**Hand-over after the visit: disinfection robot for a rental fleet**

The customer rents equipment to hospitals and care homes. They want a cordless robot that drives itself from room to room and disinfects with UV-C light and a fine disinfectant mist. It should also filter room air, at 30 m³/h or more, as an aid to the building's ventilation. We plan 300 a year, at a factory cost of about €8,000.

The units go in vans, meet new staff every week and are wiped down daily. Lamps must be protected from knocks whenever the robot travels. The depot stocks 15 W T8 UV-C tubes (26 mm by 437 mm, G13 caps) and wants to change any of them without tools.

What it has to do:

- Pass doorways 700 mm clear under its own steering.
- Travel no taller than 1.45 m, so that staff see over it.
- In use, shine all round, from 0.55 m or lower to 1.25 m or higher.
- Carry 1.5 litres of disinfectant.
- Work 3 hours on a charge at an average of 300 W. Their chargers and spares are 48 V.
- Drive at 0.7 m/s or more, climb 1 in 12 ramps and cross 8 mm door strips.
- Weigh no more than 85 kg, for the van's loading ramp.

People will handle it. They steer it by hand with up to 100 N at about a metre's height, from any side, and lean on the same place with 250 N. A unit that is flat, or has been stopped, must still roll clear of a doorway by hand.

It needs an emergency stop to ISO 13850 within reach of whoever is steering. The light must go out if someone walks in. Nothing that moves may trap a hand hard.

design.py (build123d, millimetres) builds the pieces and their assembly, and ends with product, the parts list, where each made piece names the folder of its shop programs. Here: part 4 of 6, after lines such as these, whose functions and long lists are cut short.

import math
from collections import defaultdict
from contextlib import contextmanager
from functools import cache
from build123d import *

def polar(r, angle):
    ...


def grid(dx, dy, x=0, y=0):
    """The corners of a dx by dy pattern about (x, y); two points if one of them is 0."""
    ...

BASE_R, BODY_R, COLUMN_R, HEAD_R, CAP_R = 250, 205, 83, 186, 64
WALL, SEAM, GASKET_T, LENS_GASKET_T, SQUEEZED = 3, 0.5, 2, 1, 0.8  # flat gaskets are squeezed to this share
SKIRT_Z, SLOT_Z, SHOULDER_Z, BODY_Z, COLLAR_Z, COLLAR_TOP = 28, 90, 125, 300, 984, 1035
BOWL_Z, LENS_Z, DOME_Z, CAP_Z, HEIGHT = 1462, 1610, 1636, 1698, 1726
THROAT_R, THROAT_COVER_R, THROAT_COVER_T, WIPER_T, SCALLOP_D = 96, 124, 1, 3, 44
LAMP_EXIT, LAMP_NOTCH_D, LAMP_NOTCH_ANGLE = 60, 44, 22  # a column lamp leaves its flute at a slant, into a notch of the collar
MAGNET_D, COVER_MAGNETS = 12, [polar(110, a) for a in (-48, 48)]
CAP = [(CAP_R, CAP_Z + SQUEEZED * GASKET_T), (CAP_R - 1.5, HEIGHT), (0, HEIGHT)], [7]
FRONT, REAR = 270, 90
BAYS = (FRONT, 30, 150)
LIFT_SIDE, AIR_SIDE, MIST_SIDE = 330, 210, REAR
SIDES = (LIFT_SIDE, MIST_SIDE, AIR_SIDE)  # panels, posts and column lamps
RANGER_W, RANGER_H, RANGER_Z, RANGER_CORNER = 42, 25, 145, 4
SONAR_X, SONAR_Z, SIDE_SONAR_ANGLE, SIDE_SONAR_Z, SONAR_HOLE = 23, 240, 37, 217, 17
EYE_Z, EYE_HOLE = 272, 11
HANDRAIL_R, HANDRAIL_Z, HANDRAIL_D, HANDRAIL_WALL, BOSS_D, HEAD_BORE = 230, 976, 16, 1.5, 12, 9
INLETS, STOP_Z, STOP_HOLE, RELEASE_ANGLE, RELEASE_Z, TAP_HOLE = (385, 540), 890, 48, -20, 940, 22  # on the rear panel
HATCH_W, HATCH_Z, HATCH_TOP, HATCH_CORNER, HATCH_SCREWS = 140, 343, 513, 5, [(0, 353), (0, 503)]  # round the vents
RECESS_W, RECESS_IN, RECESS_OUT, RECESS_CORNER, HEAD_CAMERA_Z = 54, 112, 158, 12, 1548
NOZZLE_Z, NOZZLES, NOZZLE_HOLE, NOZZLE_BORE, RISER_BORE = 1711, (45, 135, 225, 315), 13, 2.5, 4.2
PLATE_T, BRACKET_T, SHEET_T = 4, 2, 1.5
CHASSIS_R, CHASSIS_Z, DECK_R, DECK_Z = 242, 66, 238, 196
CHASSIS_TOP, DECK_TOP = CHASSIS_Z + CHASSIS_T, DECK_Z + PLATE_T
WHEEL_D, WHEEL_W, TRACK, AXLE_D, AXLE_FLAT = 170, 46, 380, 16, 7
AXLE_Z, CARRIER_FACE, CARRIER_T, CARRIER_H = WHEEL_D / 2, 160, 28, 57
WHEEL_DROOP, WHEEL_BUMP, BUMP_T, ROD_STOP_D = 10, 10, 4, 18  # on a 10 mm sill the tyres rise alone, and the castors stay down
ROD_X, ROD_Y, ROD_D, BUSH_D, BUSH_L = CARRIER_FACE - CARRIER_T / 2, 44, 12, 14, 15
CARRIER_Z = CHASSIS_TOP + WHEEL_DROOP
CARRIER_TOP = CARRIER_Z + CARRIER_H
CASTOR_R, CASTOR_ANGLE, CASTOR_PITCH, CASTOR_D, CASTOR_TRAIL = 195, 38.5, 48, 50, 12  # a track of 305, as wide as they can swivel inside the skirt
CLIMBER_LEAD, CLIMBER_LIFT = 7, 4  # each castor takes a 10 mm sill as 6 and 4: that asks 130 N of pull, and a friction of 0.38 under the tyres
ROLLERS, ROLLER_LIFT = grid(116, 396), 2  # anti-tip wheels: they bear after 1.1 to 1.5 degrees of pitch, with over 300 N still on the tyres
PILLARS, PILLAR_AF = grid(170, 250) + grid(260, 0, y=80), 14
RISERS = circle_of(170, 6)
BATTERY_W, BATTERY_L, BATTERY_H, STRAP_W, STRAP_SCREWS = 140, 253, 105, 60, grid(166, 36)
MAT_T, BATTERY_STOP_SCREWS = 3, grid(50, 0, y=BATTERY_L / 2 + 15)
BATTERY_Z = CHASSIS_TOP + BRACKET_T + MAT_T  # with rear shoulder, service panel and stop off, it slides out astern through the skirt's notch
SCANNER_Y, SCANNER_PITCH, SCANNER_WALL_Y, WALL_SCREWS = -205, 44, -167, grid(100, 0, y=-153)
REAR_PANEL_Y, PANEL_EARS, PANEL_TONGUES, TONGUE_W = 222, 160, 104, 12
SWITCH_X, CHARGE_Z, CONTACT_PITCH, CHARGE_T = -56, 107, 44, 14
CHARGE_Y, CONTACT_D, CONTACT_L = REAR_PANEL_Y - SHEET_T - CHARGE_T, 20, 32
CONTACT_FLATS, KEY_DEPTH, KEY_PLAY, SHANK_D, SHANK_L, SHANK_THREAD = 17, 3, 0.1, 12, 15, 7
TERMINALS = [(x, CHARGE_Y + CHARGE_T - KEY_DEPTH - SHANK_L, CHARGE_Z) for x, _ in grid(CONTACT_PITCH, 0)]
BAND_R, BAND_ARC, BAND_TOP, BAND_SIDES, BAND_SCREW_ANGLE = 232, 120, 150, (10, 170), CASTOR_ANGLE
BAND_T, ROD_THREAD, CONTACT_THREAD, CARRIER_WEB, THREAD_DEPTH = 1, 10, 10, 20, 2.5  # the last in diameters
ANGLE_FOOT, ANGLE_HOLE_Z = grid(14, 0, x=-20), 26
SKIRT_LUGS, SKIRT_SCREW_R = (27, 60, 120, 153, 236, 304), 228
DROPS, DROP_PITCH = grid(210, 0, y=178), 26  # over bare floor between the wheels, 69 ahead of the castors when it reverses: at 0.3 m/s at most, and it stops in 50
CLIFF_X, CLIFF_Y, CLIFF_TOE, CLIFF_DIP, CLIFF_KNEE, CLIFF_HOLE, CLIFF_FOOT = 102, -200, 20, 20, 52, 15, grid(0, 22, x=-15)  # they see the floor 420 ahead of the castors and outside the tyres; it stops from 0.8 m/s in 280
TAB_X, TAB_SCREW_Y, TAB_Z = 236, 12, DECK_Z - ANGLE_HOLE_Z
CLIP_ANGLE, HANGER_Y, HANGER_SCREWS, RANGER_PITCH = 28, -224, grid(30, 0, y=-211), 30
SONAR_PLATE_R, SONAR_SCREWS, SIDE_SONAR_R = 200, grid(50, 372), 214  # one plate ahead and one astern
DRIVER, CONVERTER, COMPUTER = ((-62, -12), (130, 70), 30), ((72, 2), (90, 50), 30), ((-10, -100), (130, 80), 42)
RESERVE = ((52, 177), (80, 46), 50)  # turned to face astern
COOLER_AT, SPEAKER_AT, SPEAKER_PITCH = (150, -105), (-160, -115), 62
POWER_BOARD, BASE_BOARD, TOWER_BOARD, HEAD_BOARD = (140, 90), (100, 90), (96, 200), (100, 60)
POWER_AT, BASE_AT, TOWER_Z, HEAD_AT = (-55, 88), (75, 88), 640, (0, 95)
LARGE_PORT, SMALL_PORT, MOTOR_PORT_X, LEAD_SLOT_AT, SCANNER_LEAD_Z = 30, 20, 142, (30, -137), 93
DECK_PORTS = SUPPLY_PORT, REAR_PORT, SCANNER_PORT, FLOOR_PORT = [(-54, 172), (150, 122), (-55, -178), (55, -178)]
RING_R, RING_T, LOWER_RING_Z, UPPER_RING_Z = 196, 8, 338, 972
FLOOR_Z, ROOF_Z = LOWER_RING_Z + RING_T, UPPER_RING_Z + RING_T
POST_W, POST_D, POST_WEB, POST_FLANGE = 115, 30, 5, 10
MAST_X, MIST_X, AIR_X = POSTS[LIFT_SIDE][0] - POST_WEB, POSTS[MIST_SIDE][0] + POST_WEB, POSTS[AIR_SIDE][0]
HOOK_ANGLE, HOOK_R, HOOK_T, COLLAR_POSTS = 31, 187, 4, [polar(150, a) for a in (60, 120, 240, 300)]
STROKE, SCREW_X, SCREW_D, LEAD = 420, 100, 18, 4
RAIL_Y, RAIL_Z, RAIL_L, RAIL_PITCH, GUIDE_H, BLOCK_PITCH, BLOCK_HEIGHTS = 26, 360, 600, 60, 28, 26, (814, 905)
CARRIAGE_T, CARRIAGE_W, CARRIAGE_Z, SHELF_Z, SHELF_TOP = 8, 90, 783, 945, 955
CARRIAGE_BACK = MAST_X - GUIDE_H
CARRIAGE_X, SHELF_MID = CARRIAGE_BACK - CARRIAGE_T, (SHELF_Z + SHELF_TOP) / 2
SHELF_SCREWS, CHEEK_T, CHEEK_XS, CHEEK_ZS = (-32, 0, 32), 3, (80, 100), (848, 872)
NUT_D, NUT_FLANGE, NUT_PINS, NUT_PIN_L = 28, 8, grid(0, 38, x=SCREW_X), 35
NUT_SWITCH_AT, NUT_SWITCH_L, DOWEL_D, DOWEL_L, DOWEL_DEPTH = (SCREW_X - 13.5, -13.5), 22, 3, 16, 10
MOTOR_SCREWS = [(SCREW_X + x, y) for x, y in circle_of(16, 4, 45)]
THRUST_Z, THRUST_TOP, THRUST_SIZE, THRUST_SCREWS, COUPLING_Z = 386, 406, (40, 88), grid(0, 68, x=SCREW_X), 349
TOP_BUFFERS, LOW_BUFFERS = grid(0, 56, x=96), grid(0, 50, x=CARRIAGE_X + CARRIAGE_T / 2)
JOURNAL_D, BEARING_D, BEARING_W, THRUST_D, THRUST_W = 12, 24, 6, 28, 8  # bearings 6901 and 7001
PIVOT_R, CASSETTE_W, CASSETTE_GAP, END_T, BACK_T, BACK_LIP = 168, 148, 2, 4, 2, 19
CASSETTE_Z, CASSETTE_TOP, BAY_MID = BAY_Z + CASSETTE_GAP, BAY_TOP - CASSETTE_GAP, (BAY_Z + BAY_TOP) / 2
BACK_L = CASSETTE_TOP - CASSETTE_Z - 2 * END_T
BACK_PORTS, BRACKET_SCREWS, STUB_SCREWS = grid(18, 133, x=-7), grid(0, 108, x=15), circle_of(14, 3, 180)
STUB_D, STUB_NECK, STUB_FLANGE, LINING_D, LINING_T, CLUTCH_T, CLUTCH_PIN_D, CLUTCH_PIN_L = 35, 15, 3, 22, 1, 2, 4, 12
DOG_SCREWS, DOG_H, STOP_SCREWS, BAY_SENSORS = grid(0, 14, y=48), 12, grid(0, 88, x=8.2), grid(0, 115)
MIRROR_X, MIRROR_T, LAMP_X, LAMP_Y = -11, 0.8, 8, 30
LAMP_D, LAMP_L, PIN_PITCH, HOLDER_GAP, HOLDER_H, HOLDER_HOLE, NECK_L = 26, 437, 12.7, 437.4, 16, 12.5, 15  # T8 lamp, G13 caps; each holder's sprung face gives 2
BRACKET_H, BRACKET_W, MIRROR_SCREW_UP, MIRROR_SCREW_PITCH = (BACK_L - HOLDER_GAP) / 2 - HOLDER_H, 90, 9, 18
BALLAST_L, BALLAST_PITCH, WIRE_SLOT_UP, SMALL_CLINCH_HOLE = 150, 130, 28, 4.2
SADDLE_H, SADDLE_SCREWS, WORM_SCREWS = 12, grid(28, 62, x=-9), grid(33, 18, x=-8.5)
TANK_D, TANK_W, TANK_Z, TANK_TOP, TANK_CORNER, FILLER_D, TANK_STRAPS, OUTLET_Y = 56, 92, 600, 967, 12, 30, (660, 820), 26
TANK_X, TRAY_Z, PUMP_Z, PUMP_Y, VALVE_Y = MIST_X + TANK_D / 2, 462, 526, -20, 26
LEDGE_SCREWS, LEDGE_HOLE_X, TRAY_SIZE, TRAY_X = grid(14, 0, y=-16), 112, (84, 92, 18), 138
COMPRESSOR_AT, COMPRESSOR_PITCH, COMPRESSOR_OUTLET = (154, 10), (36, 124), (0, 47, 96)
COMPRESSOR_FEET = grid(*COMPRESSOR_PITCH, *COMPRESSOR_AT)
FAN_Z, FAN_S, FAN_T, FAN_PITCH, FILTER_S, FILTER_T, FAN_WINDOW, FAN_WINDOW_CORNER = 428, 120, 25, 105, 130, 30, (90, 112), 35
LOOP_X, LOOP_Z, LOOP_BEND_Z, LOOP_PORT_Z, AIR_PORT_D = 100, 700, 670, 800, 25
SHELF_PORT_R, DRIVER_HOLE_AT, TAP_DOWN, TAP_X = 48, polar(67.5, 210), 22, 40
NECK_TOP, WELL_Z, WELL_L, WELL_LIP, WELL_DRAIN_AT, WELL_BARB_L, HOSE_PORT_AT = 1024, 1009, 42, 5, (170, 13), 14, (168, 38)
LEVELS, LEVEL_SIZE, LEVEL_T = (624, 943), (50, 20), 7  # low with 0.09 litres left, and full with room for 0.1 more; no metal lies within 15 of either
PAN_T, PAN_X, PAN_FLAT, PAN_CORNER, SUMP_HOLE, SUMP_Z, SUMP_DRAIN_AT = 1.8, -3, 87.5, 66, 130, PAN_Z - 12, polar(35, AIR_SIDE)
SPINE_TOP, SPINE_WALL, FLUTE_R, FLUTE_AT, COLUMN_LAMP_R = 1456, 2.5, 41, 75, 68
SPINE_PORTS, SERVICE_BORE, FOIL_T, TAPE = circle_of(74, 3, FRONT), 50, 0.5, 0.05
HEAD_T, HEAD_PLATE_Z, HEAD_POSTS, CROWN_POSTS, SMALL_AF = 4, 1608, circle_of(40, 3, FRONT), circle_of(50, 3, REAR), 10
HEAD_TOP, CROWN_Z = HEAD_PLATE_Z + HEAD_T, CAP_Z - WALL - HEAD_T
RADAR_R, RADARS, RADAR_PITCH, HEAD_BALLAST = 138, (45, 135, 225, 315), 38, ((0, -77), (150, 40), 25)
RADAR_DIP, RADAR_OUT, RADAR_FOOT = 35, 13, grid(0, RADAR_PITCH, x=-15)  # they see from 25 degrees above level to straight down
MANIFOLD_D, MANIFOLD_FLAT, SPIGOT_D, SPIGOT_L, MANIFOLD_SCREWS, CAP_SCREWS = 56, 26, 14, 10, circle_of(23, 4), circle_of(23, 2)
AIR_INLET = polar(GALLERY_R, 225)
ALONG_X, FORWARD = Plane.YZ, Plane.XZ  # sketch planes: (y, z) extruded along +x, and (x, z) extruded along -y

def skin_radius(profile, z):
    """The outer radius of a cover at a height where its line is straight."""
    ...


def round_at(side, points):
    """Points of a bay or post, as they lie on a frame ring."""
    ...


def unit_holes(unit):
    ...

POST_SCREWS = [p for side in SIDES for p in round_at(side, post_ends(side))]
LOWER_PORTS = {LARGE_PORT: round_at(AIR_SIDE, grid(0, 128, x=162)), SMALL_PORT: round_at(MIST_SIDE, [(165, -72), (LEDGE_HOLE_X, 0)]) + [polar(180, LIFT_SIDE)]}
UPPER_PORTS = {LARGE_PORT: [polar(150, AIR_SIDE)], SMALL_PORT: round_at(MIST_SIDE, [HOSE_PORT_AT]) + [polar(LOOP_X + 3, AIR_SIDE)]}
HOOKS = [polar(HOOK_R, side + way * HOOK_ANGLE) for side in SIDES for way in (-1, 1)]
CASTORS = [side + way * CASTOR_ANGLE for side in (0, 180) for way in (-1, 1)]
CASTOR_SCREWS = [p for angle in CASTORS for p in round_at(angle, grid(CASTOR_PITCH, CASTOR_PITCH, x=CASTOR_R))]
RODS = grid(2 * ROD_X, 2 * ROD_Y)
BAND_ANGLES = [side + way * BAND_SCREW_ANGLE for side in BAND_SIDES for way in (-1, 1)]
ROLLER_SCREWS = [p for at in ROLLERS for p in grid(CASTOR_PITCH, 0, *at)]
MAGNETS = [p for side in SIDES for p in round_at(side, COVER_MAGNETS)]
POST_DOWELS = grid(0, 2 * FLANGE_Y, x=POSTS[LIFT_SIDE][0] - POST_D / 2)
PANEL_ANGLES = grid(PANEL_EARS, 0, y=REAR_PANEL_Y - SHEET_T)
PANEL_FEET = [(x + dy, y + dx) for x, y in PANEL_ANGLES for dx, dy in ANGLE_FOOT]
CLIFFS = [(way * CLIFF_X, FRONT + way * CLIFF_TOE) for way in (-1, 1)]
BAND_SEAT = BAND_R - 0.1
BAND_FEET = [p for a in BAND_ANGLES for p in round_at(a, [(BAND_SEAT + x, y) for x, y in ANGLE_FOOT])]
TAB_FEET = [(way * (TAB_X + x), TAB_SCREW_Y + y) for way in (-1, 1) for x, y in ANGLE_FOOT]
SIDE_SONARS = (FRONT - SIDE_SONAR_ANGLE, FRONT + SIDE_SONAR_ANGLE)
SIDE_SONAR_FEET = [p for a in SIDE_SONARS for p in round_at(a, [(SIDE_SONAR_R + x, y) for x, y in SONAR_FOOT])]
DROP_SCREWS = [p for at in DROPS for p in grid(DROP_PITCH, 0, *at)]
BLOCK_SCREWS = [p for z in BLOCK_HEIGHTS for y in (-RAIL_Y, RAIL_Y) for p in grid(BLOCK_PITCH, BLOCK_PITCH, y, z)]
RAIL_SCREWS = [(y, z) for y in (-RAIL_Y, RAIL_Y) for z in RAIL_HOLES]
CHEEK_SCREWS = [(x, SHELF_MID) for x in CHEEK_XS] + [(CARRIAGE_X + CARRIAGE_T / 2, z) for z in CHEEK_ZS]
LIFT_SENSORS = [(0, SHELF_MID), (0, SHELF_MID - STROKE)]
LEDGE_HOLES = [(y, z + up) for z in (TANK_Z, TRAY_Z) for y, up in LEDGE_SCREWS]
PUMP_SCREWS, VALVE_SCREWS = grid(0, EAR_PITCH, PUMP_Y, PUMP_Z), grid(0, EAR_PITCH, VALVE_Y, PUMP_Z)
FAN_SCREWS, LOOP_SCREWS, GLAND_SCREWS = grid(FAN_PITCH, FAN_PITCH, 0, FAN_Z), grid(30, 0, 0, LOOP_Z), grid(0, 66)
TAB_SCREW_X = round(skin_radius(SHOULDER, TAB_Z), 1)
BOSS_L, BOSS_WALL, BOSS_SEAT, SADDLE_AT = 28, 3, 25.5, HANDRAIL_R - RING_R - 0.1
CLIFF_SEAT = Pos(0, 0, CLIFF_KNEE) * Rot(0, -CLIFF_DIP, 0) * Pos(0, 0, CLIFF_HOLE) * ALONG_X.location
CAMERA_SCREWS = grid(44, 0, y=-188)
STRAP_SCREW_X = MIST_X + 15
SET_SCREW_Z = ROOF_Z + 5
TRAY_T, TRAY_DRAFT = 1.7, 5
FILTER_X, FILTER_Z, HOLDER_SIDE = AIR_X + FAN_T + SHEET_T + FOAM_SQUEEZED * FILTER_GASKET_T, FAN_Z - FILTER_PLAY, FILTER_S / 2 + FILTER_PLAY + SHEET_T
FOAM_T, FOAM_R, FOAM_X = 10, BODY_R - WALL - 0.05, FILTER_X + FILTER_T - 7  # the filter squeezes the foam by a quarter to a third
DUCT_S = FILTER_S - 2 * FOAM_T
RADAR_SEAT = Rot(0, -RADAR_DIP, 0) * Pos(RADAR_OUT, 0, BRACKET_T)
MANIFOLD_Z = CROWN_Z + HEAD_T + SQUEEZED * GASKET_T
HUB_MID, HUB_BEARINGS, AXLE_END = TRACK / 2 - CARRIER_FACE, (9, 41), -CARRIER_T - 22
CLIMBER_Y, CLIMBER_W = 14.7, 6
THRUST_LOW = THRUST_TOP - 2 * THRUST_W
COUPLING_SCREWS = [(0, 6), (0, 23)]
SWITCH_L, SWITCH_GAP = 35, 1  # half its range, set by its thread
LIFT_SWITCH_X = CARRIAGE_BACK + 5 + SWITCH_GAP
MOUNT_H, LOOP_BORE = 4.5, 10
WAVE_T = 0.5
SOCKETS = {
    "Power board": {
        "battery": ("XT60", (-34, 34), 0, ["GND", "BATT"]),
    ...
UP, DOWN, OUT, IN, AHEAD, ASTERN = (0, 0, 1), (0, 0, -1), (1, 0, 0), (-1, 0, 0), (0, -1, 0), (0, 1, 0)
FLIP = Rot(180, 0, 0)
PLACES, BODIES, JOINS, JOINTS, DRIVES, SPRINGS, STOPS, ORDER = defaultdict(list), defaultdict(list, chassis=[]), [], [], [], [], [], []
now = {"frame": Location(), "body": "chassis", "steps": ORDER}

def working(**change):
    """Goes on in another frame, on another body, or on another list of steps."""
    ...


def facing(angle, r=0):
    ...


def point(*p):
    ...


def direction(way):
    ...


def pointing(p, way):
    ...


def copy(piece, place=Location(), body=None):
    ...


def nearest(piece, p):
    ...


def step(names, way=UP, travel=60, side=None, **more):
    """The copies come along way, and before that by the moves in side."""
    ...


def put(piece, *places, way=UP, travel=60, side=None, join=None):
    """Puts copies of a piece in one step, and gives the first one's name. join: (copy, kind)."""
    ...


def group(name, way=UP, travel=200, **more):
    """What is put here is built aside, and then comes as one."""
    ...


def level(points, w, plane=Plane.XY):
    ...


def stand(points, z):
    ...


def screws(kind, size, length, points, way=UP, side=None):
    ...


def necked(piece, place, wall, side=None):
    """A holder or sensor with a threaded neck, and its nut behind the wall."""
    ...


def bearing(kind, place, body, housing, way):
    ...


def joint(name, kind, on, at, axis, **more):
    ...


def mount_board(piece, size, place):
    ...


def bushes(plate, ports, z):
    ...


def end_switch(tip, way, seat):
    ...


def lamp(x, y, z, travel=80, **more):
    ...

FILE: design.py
def build_chassis():
    put("Chassis plate", Pos(0, 0, CHASSIS_Z))
    for k, angle in enumerate(CASTORS, 1):
        (x, y), swivel, wheel = polar(CASTOR_R, angle), f"castor swivel {k}", f"castor wheel {k}"
        place = Pos(x, y, CHASSIS_Z) * Rot(0, 0, FRONT)
        parts = [copy("Castor plate", Pos(x, y, CHASSIS_Z) * Rot(0, 0, angle)), copy("Castor fork", place, swivel), copy("Castor wheel", place, wheel)]
        joint(swivel, "hinge", "chassis", (x, y, CHASSIS_Z), UP)
        joint(wheel, "hinge", swivel, (x, y + CASTOR_TRAIL, CASTOR_D / 2), OUT)
        for side, way in (("right", OUT), ("left", IN)):
            climber, hub = f"{side} climbing wheel {k}", (x + way[0] * CLIMBER_Y, y - CLIMBER_LEAD, CASTOR_D / 2 + CLIMBER_LIFT)
            parts.append(copy("Climbing wheel", pointing(hub, way), climber))
            joint(climber, "hinge", swivel, hub, OUT)
        step(parts, DOWN)
    for k, (x, y) in enumerate(ROLLERS, 1):
        place, wheel = Pos(x, y, CHASSIS_Z), f"anti-tip wheel {k}"
        step([copy("Anti-tip fork", place), copy("Anti-tip wheel", place, wheel)], DOWN)
        joint(wheel, "hinge", "chassis", (x, y, CASTOR_D / 2 + ROLLER_LIFT), OUT)
    screws("Button", 6, 10, level(CASTOR_SCREWS + ROLLER_SCREWS, CHASSIS_Z - 2), DOWN)
    put("Pillar", *stand(PILLARS, CHASSIS_TOP))
    screws("Button", 6, 20, level(PILLARS, CHASSIS_Z), DOWN)
    tray = put("Battery tray", Pos(0, 0, CHASSIS_TOP), travel=140)
    put("Battery mat", Pos(0, 0, BATTERY_Z - MAT_T), travel=140, join=(tray, "glue"))
    put("Battery strap", Pos(0, 0, CHASSIS_TOP + BRACKET_T), travel=140)
    screws("Cap", 4, 8, level(STRAP_SCREWS, CHASSIS_TOP + 2 * BRACKET_T))

def build_drive(side):
    slide, wheel = side + " suspension", side + " wheel"
    hub = Pos(CARRIER_FACE, 0, AXLE_Z) * Rot(0, 90, 0)
    with group(side + " drive"), working(body=slide):
        carrier = put("Wheel carrier", Pos(ROD_X, 0, AXLE_Z))
        for z, way in ((CARRIER_Z, DOWN), (CARRIER_TOP - BUSH_L - 0.5, UP)):
            put("Slide bush", *stand(RODS[2:], z), way=way, travel=20, join=(carrier, "press"))
        stator, rotor = copy("Hub stator", hub), copy("Hub rotor", hub, wheel)
        step([stator, rotor, copy("Tyre", hub, wheel), *[copy("Hub bearing", hub * Pos(0, 0, z), wheel) for z in HUB_BEARINGS]], OUT)
        put("Axle nut", pointing((CARRIER_FACE - CARRIER_T, 0, AXLE_Z), IN), way=IN, travel=30)
        screws("Set", 8, 12, [(ROD_X, 0, AXLE_Z + AXLE_FLAT + 12)])
    for k, (x, y) in enumerate(RODS[2:], 1):
        spring = put("Wheel spring", Pos(x, y, CARRIER_TOP))
        with group(f"{side} rod {k}", travel=130):
            guide = put("Guide rod", Pos(x, y, CHASSIS_TOP))
            washer = put("Bump washer", Pos(x, y, CARRIER_TOP + WHEEL_BUMP), way=DOWN, travel=90, join=(guide, "press"))
        SPRINGS.append({"copy": spring, "from": [slide, point(x, y, CARRIER_TOP)], "to": ["chassis", point(x, y, DECK_Z)]})
    screws("Button", 6, 16, level(RODS[2:], CHASSIS_Z), DOWN)
    joint(slide, "slide", "chassis", (ROD_X, 0, AXLE_Z), UP, range=[-WHEEL_DROOP, WHEEL_BUMP])
    joint(wheel, "hinge", slide, (TRACK / 2, 0, AXLE_Z), OUT if side == "right" else IN)
    STOPS.extend([{"joint": slide, "at": -WHEEL_DROOP, "between": [carrier, "Chassis plate-1"]}, {"joint": slide, "at": WHEEL_BUMP, "between": [carrier, washer]}])
    DRIVES.append({"joint": wheel, "by": [stator, rotor], "rated": 5, "peak": 12, "speed": 540, "brake": True})


def build_slot():
    put("Drop sensor", *[p * FLIP for p in stand(DROPS, CHASSIS_Z)], way=DOWN)
    screws("Button", 3, 6, level(DROP_SCREWS, CHASSIS_Z - 2), DOWN)
    put("Scanner wall", Pos(0, SCANNER_WALL_Y, CHASSIS_TOP) * Rot(0, 0, FRONT))
    screws("Button", 4, 6, level(WALL_SCREWS, CHASSIS_TOP + SHEET_T))
    put("Scanner", Pos(0, SCANNER_Y, CHASSIS_TOP))
    screws("Button", 3, 12, level(grid(SCANNER_PITCH, SCANNER_PITCH, y=SCANNER_Y), CHASSIS_Z), DOWN)
    put("Cover angle", *[Rot(0, 0, a) * Pos(BAND_SEAT, 0, CHASSIS_TOP) for a in BAND_ANGLES])
    screws("Button", 4, 12, level(BAND_FEET, CHASSIS_Z), DOWN)
    put("Slot band", *[Rot(0, 0, a) * Pos(0, 0, CHASSIS_TOP) for a in BAND_SIDES], travel=140)
    for angle in BAND_ANGLES:
        with facing(angle):
            screws("Button", 4, 6, [(BAND_R + BAND_T, 0, CHASSIS_TOP + ANGLE_HOLE_Z)], OUT)
    with group("skirt", DOWN, 100):
        skirt = put("Skirt")
        put("Floor light", travel=70, join=(skirt, "glue"))
        put("Skirt lug", *[Rot(0, 0, a) for a in SKIRT_LUGS], join=(skirt, "glue"))
        for side in (FRONT, REAR):
            with facing(side):
                put("Bumper", way=OUT, join=(skirt, "glue"))
    screws("Button", 4, 8, level([polar(SKIRT_SCREW_R, a) for a in SKIRT_LUGS], CHASSIS_Z - 4), DOWN)


def at_cliff_hanger(x, angle):
    return working(frame=Pos(x, CLIFF_Y, DECK_Z) * Rot(0, 0, angle) * FLIP)


PLATE_SENSORS = (("Sonar", -SONAR_X, SONAR_Z), ("Sonar", SONAR_X, SONAR_Z), ("Dock eye", 0, EYE_Z))


def build_deck():
    with group("deck"):
        bushes(put("Deck", Pos(0, 0, DECK_Z)), {LARGE_PORT: DECK_PORTS, SMALL_PORT: grid(2 * MOTOR_PORT_X, 0)}, DECK_TOP)
        put("Riser", *stand(RISERS, DECK_TOP))
        screws("Button", 6, 16, level(RISERS, DECK_Z), DOWN)
        put("Cover angle", Pos(TAB_X, TAB_SCREW_Y, DECK_Z) * FLIP, Pos(-TAB_X, TAB_SCREW_Y, DECK_Z) * Rot(0, 180, 0), way=DOWN)
        with facing(FRONT, -HANGER_Y):
            put("Ranger hanger", Pos(0, 0, DECK_Z) * FLIP, way=DOWN)
            put("Ranger", Pos(0, 0, RANGER_Z), way=OUT)
            screws("Button", 3, 6, level(grid(RANGER_PITCH, 0, y=RANGER_Z), -BRACKET_T, ALONG_X), IN)
        for cliff in CLIFFS:
            with at_cliff_hanger(*cliff):
                put("Cliff hanger")
                screws("Button", 4, 6, level(CLIFF_FOOT, BRACKET_T))
                necked("Cliff sensor", CLIFF_SEAT, BRACKET_T)
        put("Cover angle", *[p * Rot(0, 0, REAR) * FLIP for p in stand(PANEL_ANGLES, DECK_Z)], way=DOWN)
        screws("Button", 4, 8, level(TAB_FEET + PANEL_FEET, DECK_TOP))
        screws("Button", 4, 6, level(HANGER_SCREWS, DECK_Z - BRACKET_T), DOWN)
    screws("Button", 6, 16, level(PILLARS, DECK_TOP))
    screws("Button", 6, 12, level(RODS, DECK_TOP))
    for piece, unit, turn in (("Wheel driver", DRIVER, 0), ("Converter", CONVERTER, 0), ("Computer", COMPUTER, 0), ("Reserve battery", RESERVE, REAR)):
        with facing(turn):
            put(piece, Pos(*unit[0], DECK_TOP))
            screws("Button", 4, 6, level(unit_holes(unit), DECK_TOP + 2))
    mount_board("Power board", POWER_BOARD, Pos(*POWER_AT, DECK_TOP))
    mount_board("Base board", BASE_BOARD, Pos(*BASE_AT, DECK_TOP))
    put("Cooling fan", Pos(*COOLER_AT, DECK_TOP))
    screws("Cap", 4, 30, level(grid(50, 50, *COOLER_AT), DECK_TOP + FAN_T))
    put("Speaker", Pos(*SPEAKER_AT, DECK_TOP))
    put("Sonar plate", *[Rot(0, 0, a) * Pos(SONAR_PLATE_R, 0, DECK_TOP) for a in (FRONT, REAR)])
    put("Sonar angle", *[Rot(0, 0, a) * Pos(SIDE_SONAR_R, 0, DECK_TOP) for a in SIDE_SONARS])
    screws("Button", 4, 6, level(SONAR_SCREWS + SIDE_SONAR_FEET + grid(SPEAKER_PITCH, 0, *SPEAKER_AT), DECK_TOP + BRACKET_T))
    for side in (FRONT, REAR):  # the front eye finds the dock, and the rear one guides the contacts onto it
        with facing(side, SONAR_PLATE_R):
            for piece, y, z in PLATE_SENSORS:
                necked(piece, pointing((0, y, z), OUT), BRACKET_T)
    for angle in SIDE_SONARS:
        with facing(angle, SIDE_SONAR_R):
            necked("Sonar", pointing((0, 0, SIDE_SONAR_Z), OUT), BRACKET_T)


def build_lift():
    """Motor, screw and carriage, in the frame of the lift post."""
    axis = Pos(SCREW_X, 0, 0)
    motor, shaft = copy("Lift motor", axis * Pos(0, 0, LOWER_RING_Z)), copy("Lift motor shaft", axis * Pos(0, 0, LOWER_RING_Z), "lift screw")
    step([motor, shaft], DOWN)
    screws("Button", 4, 12, level(MOTOR_SCREWS, FLOOR_Z))
    put("Buffer", *stand(LOW_BUFFERS, FLOOR_Z), travel=12)
    with working(body="lift screw"):
        put("Coupling", axis * Pos(0, 0, COUPLING_Z))
    put("Thrust spacer", *stand(THRUST_SCREWS, FLOOR_Z))
    with group("spindle"):
        housing = put("Thrust block", Pos(0, 0, THRUST_Z))
        races = [bearing("Thrust", axis * Pos(0, 0, THRUST_LOW + k * THRUST_W), "lift screw", housing, UP) for k in range(2)]
        put("Thrust cover", Pos(0, 0, THRUST_TOP))
        with working(body="lift screw"):
            screw = put("Lead screw", axis)
            put("Bearing nut", axis * Pos(0, 0, THRUST_LOW), way=DOWN)
        JOINS.extend([inner, screw, "press"] for inner in races)
    screws("Cap", 6, 70, level(THRUST_SCREWS, THRUST_TOP + CHEEK_T))
    with working(body="lift screw"):
        screws("Set", 4, 8, level([(y, COUPLING_Z + z) for y, z in COUPLING_SCREWS], SCREW_X - 11, ALONG_X), IN)
    with group("mast", OUT):
        put("Lift post")
        for y in (-RAIL_Y, RAIL_Y):
            step([copy("Lift rail", Pos(MAST_X, y, 0))], IN)
        screws("Cap", 4, 16, level(RAIL_SCREWS, MAST_X - 9.7, ALONG_X), IN)
        with working(body="lift"):
            for z in BLOCK_HEIGHTS:
                put("Rail block", *stand(grid(0, 2 * RAIL_Y, x=MAST_X), z), travel=200)
            with group("carriage", IN):
                shelf = put("Column shelf")
                put("Carriage plate", way=OUT)
                screws("Cap", 5, 16, level([(y, SHELF_MID) for y in SHELF_SCREWS], CARRIAGE_BACK, ALONG_X), OUT)
                for way, y in ((AHEAD, -CARRIAGE_W / 2), (ASTERN, CARRIAGE_W / 2 + CHEEK_T)):
                    put("Carriage cheek", Pos(0, y, 0), way=way)
                    screws("Button", 4, 10, level(CHEEK_SCREWS, -way[1] * (CARRIAGE_W / 2 + CHEEK_T), FORWARD), way)
                put("Buffer", *stand(TOP_BUFFERS, SHELF_TOP), travel=12)
                put("Loop gland", Pos(0, 0, SHELF_Z), way=DOWN)
                screws("Button", 4, 12, level(GLAND_SCREWS, SHELF_Z - 4), DOWN)
            carriage = [now["steps"].pop(-2), {**now["steps"].pop(), "from": list(UP), "travel": 220}]
    with working(body="lift"):
        lead_nut = put("Lead nut", Pos(0, 0, SHELF_Z), travel=70)
        put("Nut switch", Pos(*NUT_SWITCH_AT, SHELF_Z), way=DOWN)
        now["steps"].extend(carriage)
        screws("Button", 4, 12, level(BLOCK_SCREWS, CARRIAGE_X, ALONG_X), IN)
        # The column sinks by its own 85 N. If it meets a hand, the nut leaves the shelf, and after 1.5 mm the nut switch breaks the bridge's down input;
        # the pins leave 27 mm for the motor to stop and for the column to be lifted off.
        put("Nut pin", *stand(NUT_PINS, SHELF_Z), way=DOWN)
        JOINS.append([shelf, lead_nut, "rests"])
    for y, z in LIFT_SENSORS:  # they see the head of the shelf's middle screw
        end_switch((LIFT_SWITCH_X, y, z), OUT, MAST_X + POST_WEB - LIFT_SWITCH_X)
    joint("lift", "slide", "chassis", (0, 0, SHELF_Z), UP, range=[-STROKE, 0])
    joint("lift screw", "hinge", "chassis", (SCREW_X, 0, THRUST_TOP), UP)
    DRIVES.append({"joint": "lift", "by": [motor, shaft], "rated": 300, "peak": 400, "speed": 25, "brake": False})  # 0.8 N m on a self-locking screw, 33% efficient; the driver's current cap holds it to 155 N
    return {"follows": "lift screw", "drive": "lift", "ratio": -360 / LEAD, "between": [screw, lead_nut], "unit": True}


def build_mist():
    with group("mist unit", travel=700):
        mast = put("Mist post")
        for way in (AHEAD, ASTERN):
            put("Tank pad", Plane((LEDGE_HOLE_X + 1, way[1] * TANK_W / 2, (TANK_Z + TANK_TOP) / 2), OUT, way).location, way=OUT, join=(mast, "glue"))
        put("Ledge", Pos(0, 0, TANK_Z), Pos(0, 0, TRAY_Z), way=OUT)
        screws("Button", 4, 8, level(LEDGE_HOLES, MIST_X + BRACKET_T, ALONG_X), OUT)
        put("Drip tray", Pos(0, 0, TRAY_Z), way=OUT, travel=100)
        necked("Tray drain", Pos(LEDGE_HOLE_X, 0, TRAY_Z + TRAY_T), TRAY_T + BRACKET_T)
        put("Dosing pump", Pos(MIST_X, PUMP_Y, PUMP_Z), way=OUT)
        put("Drain valve", Pos(MIST_X, VALVE_Y, PUMP_Z), way=OUT)
        screws("Button", 4, 8, level(PUMP_SCREWS + VALVE_SCREWS, MIST_X + 3, ALONG_X), OUT)
        put("Drain coupling", pointing((MIST_X + TAP_X, VALVE_Y, PUMP_Z - TAP_DOWN), OUT), way=OUT)
        with group("tank", OUT):
            tank = put("Tank", Pos(TANK_X, 0, TANK_Z))
            put("Tank barb", *stand(grid(0, 2 * OUTLET_Y, x=TANK_X), TANK_Z), way=DOWN, join=(tank, "weld"))  # spin welded
            put("Neck pad", Pos(TANK_X, 0, TANK_TOP), travel=80)
        put("Tank strap", *[Pos(0, 0, z) for z in TANK_STRAPS], way=OUT)
        for title, z in zip(("low", "full"), LEVELS):
            with group(title + " level", OUT, 80):
                band = put("Sensor band", Pos(0, 0, z))
                put("Level sensor", Pos(MIST_X + TANK_D, 0, z), way=IN, join=(band, "glue"))
        for way in (AHEAD, ASTERN):
            screws("Button", 4, 10, [(STRAP_SCREW_X, way[1] * (POST_W / 2 + SHEET_T), z) for z in TANK_STRAPS + LEVELS], way)


def build_air():
    with group("air unit", OUT):
        put("Air post")
        put("Loop clamp", Pos(0, 0, LOOP_Z), way=IN)
        screws("Button", 4, 10, level(LOOP_SCREWS, AIR_X - POST_WEB - 4, ALONG_X), IN)
        put("Hatch post", *[Pos(AIR_X, y, z) * ALONG_X.location for y, z in HATCH_SCREWS], way=OUT)
        screws("Button", 4, 12, level(HATCH_SCREWS, AIR_X - POST_WEB, ALONG_X), IN)
        face = Pos(AIR_X + FAN_T, 0, FAN_Z) * ALONG_X.location
        put("Air fan", face * FLIP, way=OUT)
        holder = put("Filter holder", face, way=OUT)
        screws("Cap", 4, 35, level(FAN_SCREWS, AIR_X + FAN_T + SHEET_T, ALONG_X), OUT)
        put("Filter gasket", face * Pos(0, 0, SHEET_T), way=OUT, join=(holder, "glue"))
        mount_board("Tower board", TOWER_BOARD, Pos(AIR_X, 0, TOWER_Z) * ALONG_X.location)


def build_clutch(end_plate):
    plate_z = CASSETTE_TOP + STUB_FLANGE + 2 * LINING_T
    put("Clutch lining", Pos(0, 0, CASSETTE_TOP), join=(end_plate, "glue"))
    put("Drive stub", Pos(0, 0, CASSETTE_TOP))
    lining = put("Clutch lining", Pos(0, 0, plate_z - LINING_T))
    put("Clutch plate", Pos(0, 0, plate_z), join=(lining, "glue"))
    put("Disc springs", *stand(STUB_SCREWS, plate_z + CLUTCH_T))
    put("Clutch screw", *[p * FLIP for p in stand(STUB_SCREWS, CASSETTE_TOP)], travel=20)


def build_cassette(name):
    """One cassette, in the frame of its pivot."""
    ends = ((Pos(0, 0, CASSETTE_Z), DOWN), (Pos(0, 0, CASSETTE_TOP) * FLIP, UP))
    mirror_screws = lambda end, dx: level(grid(0, MIRROR_SCREW_PITCH, x=MIRROR_X + dx), END_T + BRACKET_H + MIRROR_SCREW_UP, Plane(end))
    with group(name + " cassette", travel=700), working(body=name):
        put("Bay reflector", Pos(0, 0, BAY_MID))
        put("Bay ballast", Pos(MIRROR_X - MIRROR_T, 0, BAY_MID), way=IN)
        screws("Button", 3, 6, level(grid(0, BALLAST_PITCH, y=BAY_MID), MIRROR_X, ALONG_X), OUT)
        for end, way in ends:
            with group(f"{name} {'upper' if way == UP else 'lower'} holders", OUT, 60):
                bracket = put("Lamp bracket", end * Pos(0, 0, END_T))
                put("Small clinch nut", *[pointing(p, OUT) for p in mirror_screws(end, SHEET_T)], way=OUT, join=(bracket, "press"))
                for place in stand(grid(0, 2 * LAMP_Y, x=LAMP_X), END_T + BRACKET_H):
                    necked("Lamp holder", end * place, SHEET_T, [(-60, 0, 0)])
            screws("Button", 3, 5, mirror_screws(end, -MIRROR_T), IN)
        put("Cassette back", Pos(0, 0, CASSETTE_Z + END_T), travel=BACK_L + 10)
        for (end, way), piece in zip(ends, ("Cable stub", "Drive stub")):
            with group(f"{name} {piece.lower()}", way, 40):
                plate = put("Cassette end", end)
                if way == DOWN:
                    put(piece, end * FLIP, way=way)
                    screws("Button", 3, 8, level(STUB_SCREWS, -STUB_FLANGE, Plane(end)), way)
                else:
                    build_clutch(plate)
                    put("Stop dog", Pos(0, 0, CASSETTE_TOP))
                    screws("Button", 4, 12, level(DOG_SCREWS, CASSETTE_TOP - END_T), DOWN)
            screws("Sunk", 4, 12, level(BACK_PORTS, 0, Plane(end)), way)
            screws("Button", 3, 6, level(BRACKET_SCREWS, END_T + SHEET_T, Plane(end)), tuple(-Vector(way)), [(60, 0, 0)])
    joint(name, "hinge", "chassis", (0, 0, BAY_MID), UP, range=[0, 180])


def build_bay_drive(name):
    top = ROOF_Z + SADDLE_H
    screws("Cap", 6, 20, level(STOP_SCREWS, ROOF_Z))  # their tips stop the dog
    for x, y in BAY_SENSORS:
        end_switch((x, y, CASSETTE_TOP + DOG_H + SWITCH_GAP), UP, ROOF_Z - CASSETTE_TOP - DOG_H - SWITCH_GAP)
    with group(name + " motor", travel=60):
        put("Motor saddle", Pos(0, 0, ROOF_Z))
        face = Pos(0, 0, top + BRACKET_T) * FLIP
        motor, shaft = copy("Worm gearbox", face), copy("Worm shaft", face, name)
        step([motor, shaft, copy("Worm motor", face), copy("Worm tags", face)])
        screws("Button", 3, 6, level(WORM_SCREWS, top), DOWN)
    screws("Button", 4, 10, level(SADDLE_SCREWS, ROOF_Z + BRACKET_T))
    with working(body=name):
        screws("Set", 4, 4, [(6.5, 0, SET_SCREW_Z)], OUT)
    DRIVES.append({"joint": name, "by": [motor, shaft], "rated": 0.7, "peak": 0.7, "speed": 48, "brake": False})  # the worm locks itself; the clutch sets the torque


BAY_NAMES = dict(zip(BAYS, ("front bay", "right bay", "left bay")))
COUPLES = []


def build_tower():
    with group("tower"):
        ring = put("Lower ring", Pos(0, 0, LOWER_RING_Z))
        for bay, name in BAY_NAMES.items():
            bearing("Bearing", Pos(*polar(PIVOT_R, bay), FLOOR_Z - BEARING_W), name, ring, UP)
        put("Depth camera", way=DOWN)
        screws("Button", 3, 12, level(CAMERA_SCREWS, FLOOR_Z))
        put("Catch pan", Rot(0, 0, LIFT_SIDE), join=(ring, "glue"))
        necked("Tray drain", Pos(*SUMP_DRAIN_AT, SUMP_Z + PAN_T), PAN_T)
        with facing(LIFT_SIDE):
            COUPLES.append(build_lift())
        with working(body="lift"):
            build_column()
        with facing(MIST_SIDE):
            put("Buffer", *stand(COMPRESSOR_FEET, FLOOR_Z), travel=12)
            put("Compressor", Pos(*COMPRESSOR_AT, FLOOR_Z + 15))
            screws("Button", 4, 8, level(COMPRESSOR_FEET, FLOOR_Z + 18))
            build_mist()
        with facing(AIR_SIDE):
            build_air()
        put("Dowel", *stand(round_at(LIFT_SIDE, POST_DOWELS), LOWER_RING_Z), way=DOWN, join=("Lift post-1", "press"))
        screws("Cap", 5, 20, level(POST_SCREWS, LOWER_RING_Z), DOWN)
        bushes(ring, LOWER_PORTS, FLOOR_Z)
    screws("Button", 6, 20, level(RISERS, FLOOR_Z))
    for bay, name in BAY_NAMES.items():
        with facing(bay, PIVOT_R):
            build_cassette(name)
    with group("roof", travel=700):
        ring = put("Upper ring", Pos(0, 0, UPPER_RING_Z))
        for bay, name in BAY_NAMES.items():
            bearing("Bearing", Pos(*polar(PIVOT_R, bay), UPPER_RING_Z), name, ring, DOWN)
        bearing("Bearing", Pos(*polar(SCREW_X, LIFT_SIDE), UPPER_RING_Z), "lift screw", ring, DOWN)
        bushes(ring, UPPER_PORTS, ROOF_Z)
        put("Collar post", *stand(COLLAR_POSTS, ROOF_Z))
        screws("Button", 5, 16, level(COLLAR_POSTS, UPPER_RING_Z), DOWN)
    put("Dowel", *stand(round_at(LIFT_SIDE, POST_DOWELS), ROOF_Z - DOWEL_L), join=("Lift post-1", "press"))
    screws("Cap", 5, 20, level(POST_SCREWS, ROOF_Z))
    for bay, name in BAY_NAMES.items():
        with facing(bay, PIVOT_R):
            build_bay_drive(name)


def at_column_lamp(side):
    """+x is the way that the lamp leaves its holders."""
    return working(frame=Rot(0, 0, side) * Pos(COLUMN_LAMP_R, 0, 0) * Rot(0, 0, LAMP_EXIT))


def build_column():
    for side in SIDES:
        with at_column_lamp(side):
            necked("Tall lamp holder", Pos(0, 0, SHELF_TOP), SHELF_TOP - SHELF_Z, [(0, 0, -30), (*polar(-300, -LAMP_EXIT), 0)])
    with group("column"):
        spine = put("Column spine", Pos(0, 0, SHELF_TOP))
        for side in SIDES:
            with facing(side, FLUTE_AT):
                put("Column reflector", Pos(0, 0, SHELF_TOP + 0.5) * Rot(0, 0, 180), way=OUT, join=(spine, "glue"))  # transfer tape
        with group("column top"):
            put("Column top", Pos(0, 0, SPINE_TOP))
            put("Head post", *stand(HEAD_POSTS, BOWL_Z))
            screws("Cap", 5, 16, level(HEAD_POSTS, SPINE_TOP), DOWN)
        screws("Sunk", 6, 20, level(SPINE_PORTS, BOWL_Z))
    for x, y in SPINE_PORTS:
        screws("Cap", 6, 25, [(x, y, SHELF_Z)], DOWN, [(2 * x, 2 * y, 0)])


def build_body_covers():
    for side, piece in zip(SIDES, ("Right panel", "Rear panel", "Left panel")):
        with facing(side), group(piece.lower(), travel=7, side=[(120, 0, 0)]):
            cover = put(piece)
            for fitting, z in (("Panel hook", FLOOR_Z), ("Panel lug", ROOF_Z)):
                put(fitting, *[Rot(0, 0, way * HOOK_ANGLE) * Pos(0, 0, z) for way in (-1, 1)], way=IN, join=(cover, "glue"))
            if side == MIST_SIDE:
                put("Stop plate", Pos(0, 0, STOP_Z), way=OUT, join=(cover, "glue"))
                seat = Pos(BODY_R + WALL, 0, STOP_Z) * ALONG_X.location
                step([copy("Stop button body", seat), copy("Stop button head", seat, "stop button")], OUT)
                put("Stop button nut", seat, way=IN)
                put("Stop button contacts", seat, way=IN)
                necked("Release button", Rot(0, 0, RELEASE_ANGLE) * pointing((BODY_R, 0, RELEASE_Z), OUT), WALL + 0.15)
                joint("stop button", "slide", "chassis", (BODY_R, 0, STOP_Z), IN, range=[0, 5])
    screws("Button", 4, 12, level(HOOKS, ROOF_Z + HOOK_T))
    with group("handrail", travel=700):
        rail = put("Handrail", Pos(0, 0, HANDRAIL_Z))
        for bay in BAYS:
            with facing(bay, RING_R):
                put("Handrail boss", Pos(0, 0, HANDRAIL_Z) * Rot(0, 90, 0), way=IN, join=(rail, "weld"))  # TIG
    for bay in BAYS:
        with facing(bay):
            screws("Cap", 5, 35, [(RING_R + BOSS_SEAT, 0, HANDRAIL_Z)], OUT)
            put("Rail plug", pointing((HANDRAIL_R + HANDRAIL_D / 2, 0, HANDRAIL_Z), OUT), way=OUT, join=(rail, "press"))
    with group("collar", travel=700):
        collar = put("Collar")
        put("Cover magnet", *stand(MAGNETS, COLLAR_TOP - WALL), join=(collar, "glue"))
        with facing(MIST_SIDE):
            well = put("Filler well", way=DOWN, join=(collar, "glue"))
            put("Filler seal", Pos(TANK_X, 0, WELL_Z - GASKET_T), way=DOWN, join=(well, "glue"))
    screws("Button", 5, 12, level(COLLAR_POSTS, COLLAR_TOP))


def build_filter():
    put("Air filter", Pos(FILTER_X, 0, FILTER_Z) * ALONG_X.location, way=OUT, travel=80, join=("Filter holder-1", "rests"))  # on its lower lip, until the hatch's foam presses it home
    with group("filter hatch", OUT, 60):
        hatch = put("Filter hatch")
        gasket = put("Duct gasket", *[Pos(0, 0, z - FOAM_T / 2) for _, z in grid(0, DUCT_S + FOAM_T, y=FILTER_Z)], way=IN, join=(hatch, "glue"))
        put("Duct side gasket", *[Plane((FOAM_X + 0.5, way[1] * DUCT_S / 2, FILTER_Z), OUT, way).location for way in (AHEAD, ASTERN)], way=IN, join=(gasket, "glue"))
    screws("Button", 4, 10, level(HATCH_SCREWS, BODY_R, ALONG_X), OUT)


def at_radar_bracket(angle):
    return working(frame=Rot(0, 0, angle) * Pos(RADAR_R, 0, HEAD_PLATE_Z) * FLIP)


def build_head():
    with group("bowl"):
        put("Camera recess", join=(put("Head bowl"), "glue"))
        put("Head camera", Pos(0, 4 - RECESS_IN, HEAD_CAMERA_Z), way=ASTERN, travel=20)
        screws("Button", 3, 8, level(grid(22, 0, y=HEAD_CAMERA_Z), RECESS_IN, FORWARD), AHEAD)
    for side in SIDES:
        with at_column_lamp(side):
            necked("Lamp holder", Pos(0, 0, SPINE_TOP) * FLIP, BOWL_Z + WALL - SPINE_TOP)
    with group("head plate"):
        plate = put("Head plate", Pos(0, 0, HEAD_PLATE_Z))
        put("Crown post", *stand(CROWN_POSTS, HEAD_TOP))
        screws("Button", 5, 12, level(CROWN_POSTS, HEAD_PLATE_Z), DOWN)
        put("Head light", Pos(0, 0, HEAD_TOP), join=(plate, "glue"))
        for angle in RADARS:
            with at_radar_bracket(angle):
                way = tuple(Plane(RADAR_SEAT).z_dir)
                put("Radar bracket")
                screws("Button", 3, 6, level(RADAR_FOOT, BRACKET_T))
                put("Presence radar", RADAR_SEAT, way=way)
                screws("Button", 3, 5, level(grid(0, RADAR_PITCH), 2, Plane(RADAR_SEAT)), way)
        put("Column ballast", Pos(*HEAD_BALLAST[0], HEAD_TOP))
        screws("Button", 4, 6, level(unit_holes(HEAD_BALLAST), HEAD_TOP + 2))
        mount_board("Head board", HEAD_BOARD, Pos(*HEAD_AT, HEAD_TOP))
    screws("Button", 5, 12, level(HEAD_POSTS, HEAD_TOP))
    with group("crown"):
        put("Crown plate", Pos(0, 0, CROWN_Z))
        put("Manifold gasket", Pos(0, 0, CROWN_Z + HEAD_T))
        put("Mist manifold", Pos(0, 0, MANIFOLD_Z))
        screws("Button", 4, 12, level(MANIFOLD_SCREWS, CROWN_Z), DOWN)
        put("Liquid fitting", pointing((0, 0, MANIFOLD_Z - SPIGOT_L), DOWN), way=DOWN, travel=10)
        put("Air fitting", pointing((*AIR_INLET, CROWN_Z), DOWN), way=DOWN, travel=10)
    with group("dome", travel=130):
        lens = put("Light ring")
        put("Lens gasket", Pos(0, 0, LENS_Z - (1 - SQUEEZED) * LENS_GASKET_T), way=DOWN, join=(lens, "glue"))
        put("Head dome", join=(put("Dome gasket", Pos(0, 0, DOME_Z - GASKET_T), join=(lens, "glue")), "glue"))
    screws("Button", 5, 16, level(CROWN_POSTS, CAP_Z + 0.06))  # the formed wall runs slightly thick here
    put("Cap gasket", Pos(0, 0, CAP_Z))
    for angle in NOZZLES:
        with facing(angle, MANIFOLD_FLAT):
            put("Mist nozzle", pointing((0, 0, NOZZLE_Z), OUT), way=OUT)
    cap = put("Cap")  # it passes over the nozzles' tips
    screws("Button", 4, 10, level(CAP_SCREWS, HEIGHT))
    for angle in NOZZLES:
        with facing(angle, skin_radius(CAP, NOZZLE_Z) + 0.2):
            put("Nozzle grommet", pointing((0, 0, NOZZLE_Z), OUT), way=OUT, join=(cap, "press"))

def build_service():
    """The battery goes in last, by the way that it is changed."""
    put("Battery", Pos(0, 0, BATTERY_Z), way=ASTERN, travel=400)
    put("Battery stop", Pos(0, BATTERY_L / 2, CHASSIS_TOP) * Rot(0, 0, FRONT), travel=8, side=[(0, 150, 0)])
    put("Thumb screw", *stand(BATTERY_STOP_SCREWS, CHASSIS_TOP + BRACKET_T), travel=12, side=[(0, 150, 0)])
    dock = Pos(0, CHARGE_Y, CHARGE_Z) * Rot(-90, 0, 0)
    with group("service panel", travel=7, side=[(0, 80, 0)]):
        plate = put("Service panel", Pos(0, REAR_PANEL_Y, CHASSIS_TOP) * Rot(0, 0, REAR))
        put("Main switch", Pos(SWITCH_X, REAR_PANEL_Y, CHARGE_Z) * Rot(-90, 0, 0), way=ASTERN, join=(plate, "snap"))
        with group("charge contacts", AHEAD, 60):
            put("Charge block", dock)
            for place in stand(grid(CONTACT_PITCH, 0), CHARGE_T - KEY_DEPTH):
                necked("Charge contact", dock * place, CHARGE_T - KEY_DEPTH)
            put("Wave washer", *[pointing(p, AHEAD) for p in TERMINALS], way=AHEAD)  # they lock the screws, and carry no current
            screws("Cap", 5, 8, [(x, y - WAVE_T, z) for x, y, z in TERMINALS], AHEAD)
        screws("Button", 4, 12, level(grid(0, 16), CHARGE_T + SHEET_T, Plane(dock)), ASTERN)
    screws("Button", 4, 6, [(x, REAR_PANEL_Y, TAB_Z) for x, _ in PANEL_ANGLES], ASTERN)


def build_shoulder():
    for piece, side, way in (("Front shoulder", FRONT, AHEAD), ("Rear shoulder", REAR, ASTERN)):
        with group(piece.lower(), way, 280):
            cover = put(piece)
            put("Deck fork", *[Rot(0, 0, side + turn) for turn in (-CLIP_ANGLE, CLIP_ANGLE)], way=DOWN, travel=100, join=(cover, "glue"))
            if side == FRONT:
                put("Seam tab", Location(), Rot(0, 0, 180), way=DOWN, join=(cover, "glue"))
    for way in (OUT, IN):
        screws("Sunk", 4, 20, [(way[0] * TAB_SCREW_X, TAB_SCREW_Y, TAB_Z)], way)


def build_lamps():
    for bay, name in BAY_NAMES.items():
        with facing(bay, PIVOT_R), working(body=name):
            for y in (-LAMP_Y, LAMP_Y):
                lamp(LAMP_X, y, BAY_MID)
    for side in SIDES:  # to change one: throat cover off, a quarter turn, aside into the collar's notch, and up
        with at_column_lamp(side), working(body="lift"):
            lamp(0, 0, SPINE_TOP - HOLDER_H - HOLDER_GAP / 2, 48, side=[(0, 0, 44), (200, 0, 0)])
    for side in SIDES:
        with facing(side), group(f"throat cover {SIDES.index(side) + 1}", travel=6, side=[(220, 0, 0)]):
            cover = put("Throat cover", Pos(0, 0, COLLAR_TOP))
            put("Column wiper", Pos(0, 0, COLLAR_TOP - WIPER_T), way=DOWN, join=(cover, "glue"))
            JOINS.extend([cover, nearest("Cover magnet", (x, y, COLLAR_TOP)), "magnet"] for x, y in COVER_MAGNETS)
    put("Filler plug", Pos(*polar(TANK_X, MIST_SIDE), NECK_TOP), travel=30, side=[(0, 150, 0)], join=("Tank-1", "press"))


build_chassis()
for drive_side, drive_angle in (("right", 0), ("left", 180)):
    with facing(drive_angle):
        build_drive(drive_side)
build_slot()
build_deck()
build_tower()
build_body_covers()
with facing(AIR_SIDE):
    build_filter()
with working(body="lift"):
    build_head()
build_service()
build_shoulder()
build_lamps()


# ================================================================ Wiring
# Rails
#   48 V, 12 A: battery > 15 A fuse > main switch > Power board. Two DC stop relays in series (200 V DC 20 A each, with precharge) and a 10 A fuse to the
#               wheel driver (6.3 A, 12 A peak), 10 A fuse to the converter (5.3 A). The dock's contacts reach the battery ahead of the switch, by a
#               10 A fuse and blocking diodes: they are dead off the dock, and charge a flat or switched-off robot.
#   24 V RESERVE, 1 A: NiMH pack, trickle charged from 48 V > release button > the driver's forced-release input. It needs no other power.
#   24 V, 10 A: converter > Base board. Fuses of 3 A for the computer (1 A), 2 A for fan, floor light and logic, and 10 A for the Tower board (8 A).
#   24 V SAFE:  behind the Tower board's stop relay: lamps, lift, bays, mist and air fan. Lamps and mist work in turn. The relay also needs the
#               controller's heartbeat, which ends if the head falls silent or a lamp switch is found shorted.
#   5 V, 1 A and 3.3 V: from regulators on the Base, Tower and Head boards, which share one CAN bus with computer and wheel driver (terminated there and in the head).
# Loads, with driver or input, and harness
#   hub motors with encoders and brakes: wheel driver, "Right motor" and "Left motor". Without power the brakes close; lift and bays lock themselves.
#   lift motor, its encoder and 2 end switches: DRV8871 and inputs of the Tower board, "Lift and lamps"; the 3 bay ballasts likewise, by one switch
#   3 bay motors and 6 end switches: DRV8871 and inputs of the Tower board, "Roof"
#   compressor (6.3 A, on a socket and an 8 A fuse of its own), dosing pump, drain valve, 2 level sensors: Tower board, "Main loom"; air fan: Tower board, "Air fan"
#   (the lower level sensor stops the mist, and the upper one has the speaker say that the tank is full)
#   stop button: each NC contact feeds one drive relay and one STO input, the second also the tower's relay, "Main loom" and "Driver safety"
#   release button: "Main loom" and "Reserve"; nut switch: in the lift bridge's down input, "Head loop"
#   column ballast and Head board: Tower board, "Head loop"; radars, camera and warning light: Head board
#   sonars, dock eyes, ranger, cliff and drop sensors, bumpers, floor light and cooling fan: Base board, "Front sensors", "Rear sensors" and "Rear sonars"
#   scanner, depth camera, speaker: computer
# Free lengths between ends and holds, in the order of each harness's runs
CUT_LENGTHS = {
    "Battery": [150, 90],
    "Main switch": [225],
    "Dock": [50, 50, 215],
    "Wheel driver": [85],
    "Converter": [130, 95],
    "Sense": [65],
    "Driver safety": [80],
    "Reserve": [85],
    "Right motor": [200, 255, 240],
    "Left motor": [200, 115, 120],
    "Driver bus": [140, 155],
    "Computer": [145, 100],
    "Scanner": [310],
    "Depth camera": [85],
    "Speaker": [160],
    "Front sensors": [50, 100, 150, 105, 80, 90, 110, 70, 75, 65, 95, 120, 85, 85, 130, 100, 155, 150, 205, 220],
    "Rear sensors": [70, 110, 95, 125, 145, 170, 100],
    "Rear sonars": [80, 80, 95, 110],
    "Main loom": [145, 160, 165, 180, 185, 160, 195, 120, 145, 290, 210, 190, 185, 135, 155, 165, 200, 165, 120, 90, 140, 175, 130],
    "Air fan": [125],
    "Front bay lower": [120, 130, 130],
    "Front bay upper": [120, 130, 130],
    "Right bay lower": [120, 130, 130],
    "Right bay upper": [120, 130, 130],
    "Left bay lower": [120, 130, 130],
    "Left bay upper": [120, 130, 130],
    "Lift and lamps": [160, 130, 210, 255, 70, 255, 70, 255, 70, 120, 230, 160, 155, 145, 220, 270, 180, 75, 85],
    "Roof": [95, 155, 140, 135, 70, 160, 105, 70, 160, 105, 70, 105, 160, 205, 205, 185, 90],
    "Head loop": [135, 175, 450, 175, 125, 140, 620, 200, 215, 170, 165, 355, 155, 200, 150, 150],
    "Suction": [50],
    "Dump": [34],
    "Overflow": [220, 165, 175, 43],
    "Drain": [530],
    "Pan drain": [310],
    "Column feed": [125, 100],
    "Radars": [50, 225, 50, 225, 50, 250, 50, 250],
    "Head light": [80],
    "Head camera": [100, 195],
    "Column lamps": [225, 520, 215, 230, 230],
    "Top holder 1": [95, 225],
    "Top holder 2": [125, 170],
    "Top holder 3": [120, 200],
}
HARNESSES = []
MAIN, POWER, LOAD, SIGNAL, FINE, LAMP_CABLE = "AWG14 silicone", "AWG16 silicone", "AWG22", "AWG24", "AWG26", "2x0.25 PTFE cable 600 V"
COLOURS = ("brown", "white", "yellow", "green", "blue", "orange", "violet", "grey")
RAILS = {"BATT", "RESERVE", "FUSED", "DOCK", "DRIVE", "CONV", "TOWER", "PC", "LOGIC", "UV", "AIR", "MIST", "COMP", "COLUMN", "+5V", "+24V", "+48V"}


def steps_with(name, steps):
    """The list of steps in which a copy is put, and the place of its step."""
    for k, one in enumerate(steps):
        found = steps_with(name, one["steps"]) if "group" in one else name in one["put"] and (steps, k)
        if found:
            return found


class Harness:
    """Places and ways are in the frame that is current."""

    def __init__(self, name, after):
        self.ends, self.holds, self.runs, self.wires, self.cables, self.nets, self.lengths = {}, {}, [], [], [], {}, iter(CUT_LENGTHS.get(name, ()))
        HARNESSES.append({"name": name, "after": after, "ends": self.ends, "holds": self.holds, "runs": self.runs, "wires": self.wires, "cables": self.cables})

    def socket(self, piece, title, **more):
        name = f"{piece.split()[0].lower()} {title}"
        self.ends[name] = {"board": piece + "-1", "ref": f"J{list(SOCKETS[piece]).index(title) + 1}", **more}
        self.nets[name] = SOCKETS[piece][title][3]
        return name

    def end(self, on, at, out, by="lead", name=None, row=None, **more):
        self.ends[name or on] = {"on": on, "by": by, "at": point(*at), "out": direction(out), **({"row": direction(row)} if row else {}), **more}
        return name or on

    def plug(self, piece, unit, ports, title, by, **more):
        (x, y), _ = ports[title]
        return self.end(piece + "-1", (unit[0][0] + x, unit[0][1] + y, DECK_TOP + unit[2]), UP, by, f"{piece} {title}", OUT, **more)

    def hold(self, at, along, **how):
        name = f"h{len(self.holds) + 1}"
        self.holds[name] = {**how, "at": point(*at), "along": direction(along)}
        return name

    def tie(self, bar, at, along):
        return self.hold(at, along, tie=nearest(bar, at))

    def mount(self, host, at, normal, along, d, **more):
        """Sticks a tie mount on the host as soon as that is put, and ties a bundle d across to it."""
        name = copy("Tie mount", Plane(at, along, normal).location, next(body for body in BODIES if host in BODIES[body]))
        steps, k = steps_with(host, ORDER)
        steps.insert(k + 1, {"put": [name], "from": direction(normal), "travel": 10})
        JOINS.append([name, host, "glue"])
        return self.hold(Vector(at) + Vector(normal) * (MOUNT_H + d / 2), along, tie=name, **more)

    def run(self, *via, **more):
        """Ends and holds by name, with the points between them."""
        listed = []
        for k, stop in enumerate(via, 1):
            listed += [point(*stop)] if not isinstance(stop, str) else [stop] if k == len(via) else [stop, next(self.lengths, 0)]
        self.runs.append({"via": listed, **more})

    def wire(self, net, start, end, size, amps=0.05):
        colour = "black" if net == "GND" else "red" if net.split(">")[0] in RAILS else COLOURS[len(self.wires) % len(COLOURS)]
        self.wires.append([net, start, end, f"{size} {colour}", amps])

    def feed(self, socket, first, count, end, size, amps=0.05, to=1):
        """Wires from pins of a board, beginning with first, to those of an end, beginning with to."""
        for k in range(count):
            self.wire(self.nets[socket][first - 1 + k], f"{socket}.{first + k}", f"{end}.{to + k}", size, amps)

    def cable(self, socket, first, count, end, amps=0.05, to=1):
        """The same with a thin jacketed cable. Behind a 2 A fuse its cores are heavier."""
        cores = [[net, str(first + k), str(to + k), COLOURS[k], amps] for k, net in enumerate(self.nets[socket][first - 1:][:count])]
        mm2, d = (0.14, 2) if cores[0][0] == "LOGIC" else (0.08, 1.6)
        self.cables.append({"kind": f"{count}x{mm2} cable", "d": round(d + 0.2 * count, 1), "from": socket, "to": end, "cores": cores})

    def filament(self, ballast, k, holder):
        cores = [[f"{holder} {pin}", str(2 * k + pin), str(pin), COLOURS[pin - 1], 0.35] for pin in (1, 2)]
        self.cables.append({"kind": LAMP_CABLE, "d": 2.6, "from": ballast, "to": holder, "cores": cores})


DECK_DONE, ROOF_DONE, THREADED, MARKED = "Sonar-6", "@left bay motor", {"fitted_in_place": True}, {"keyed": "coloured housings, and leads of different reach"}
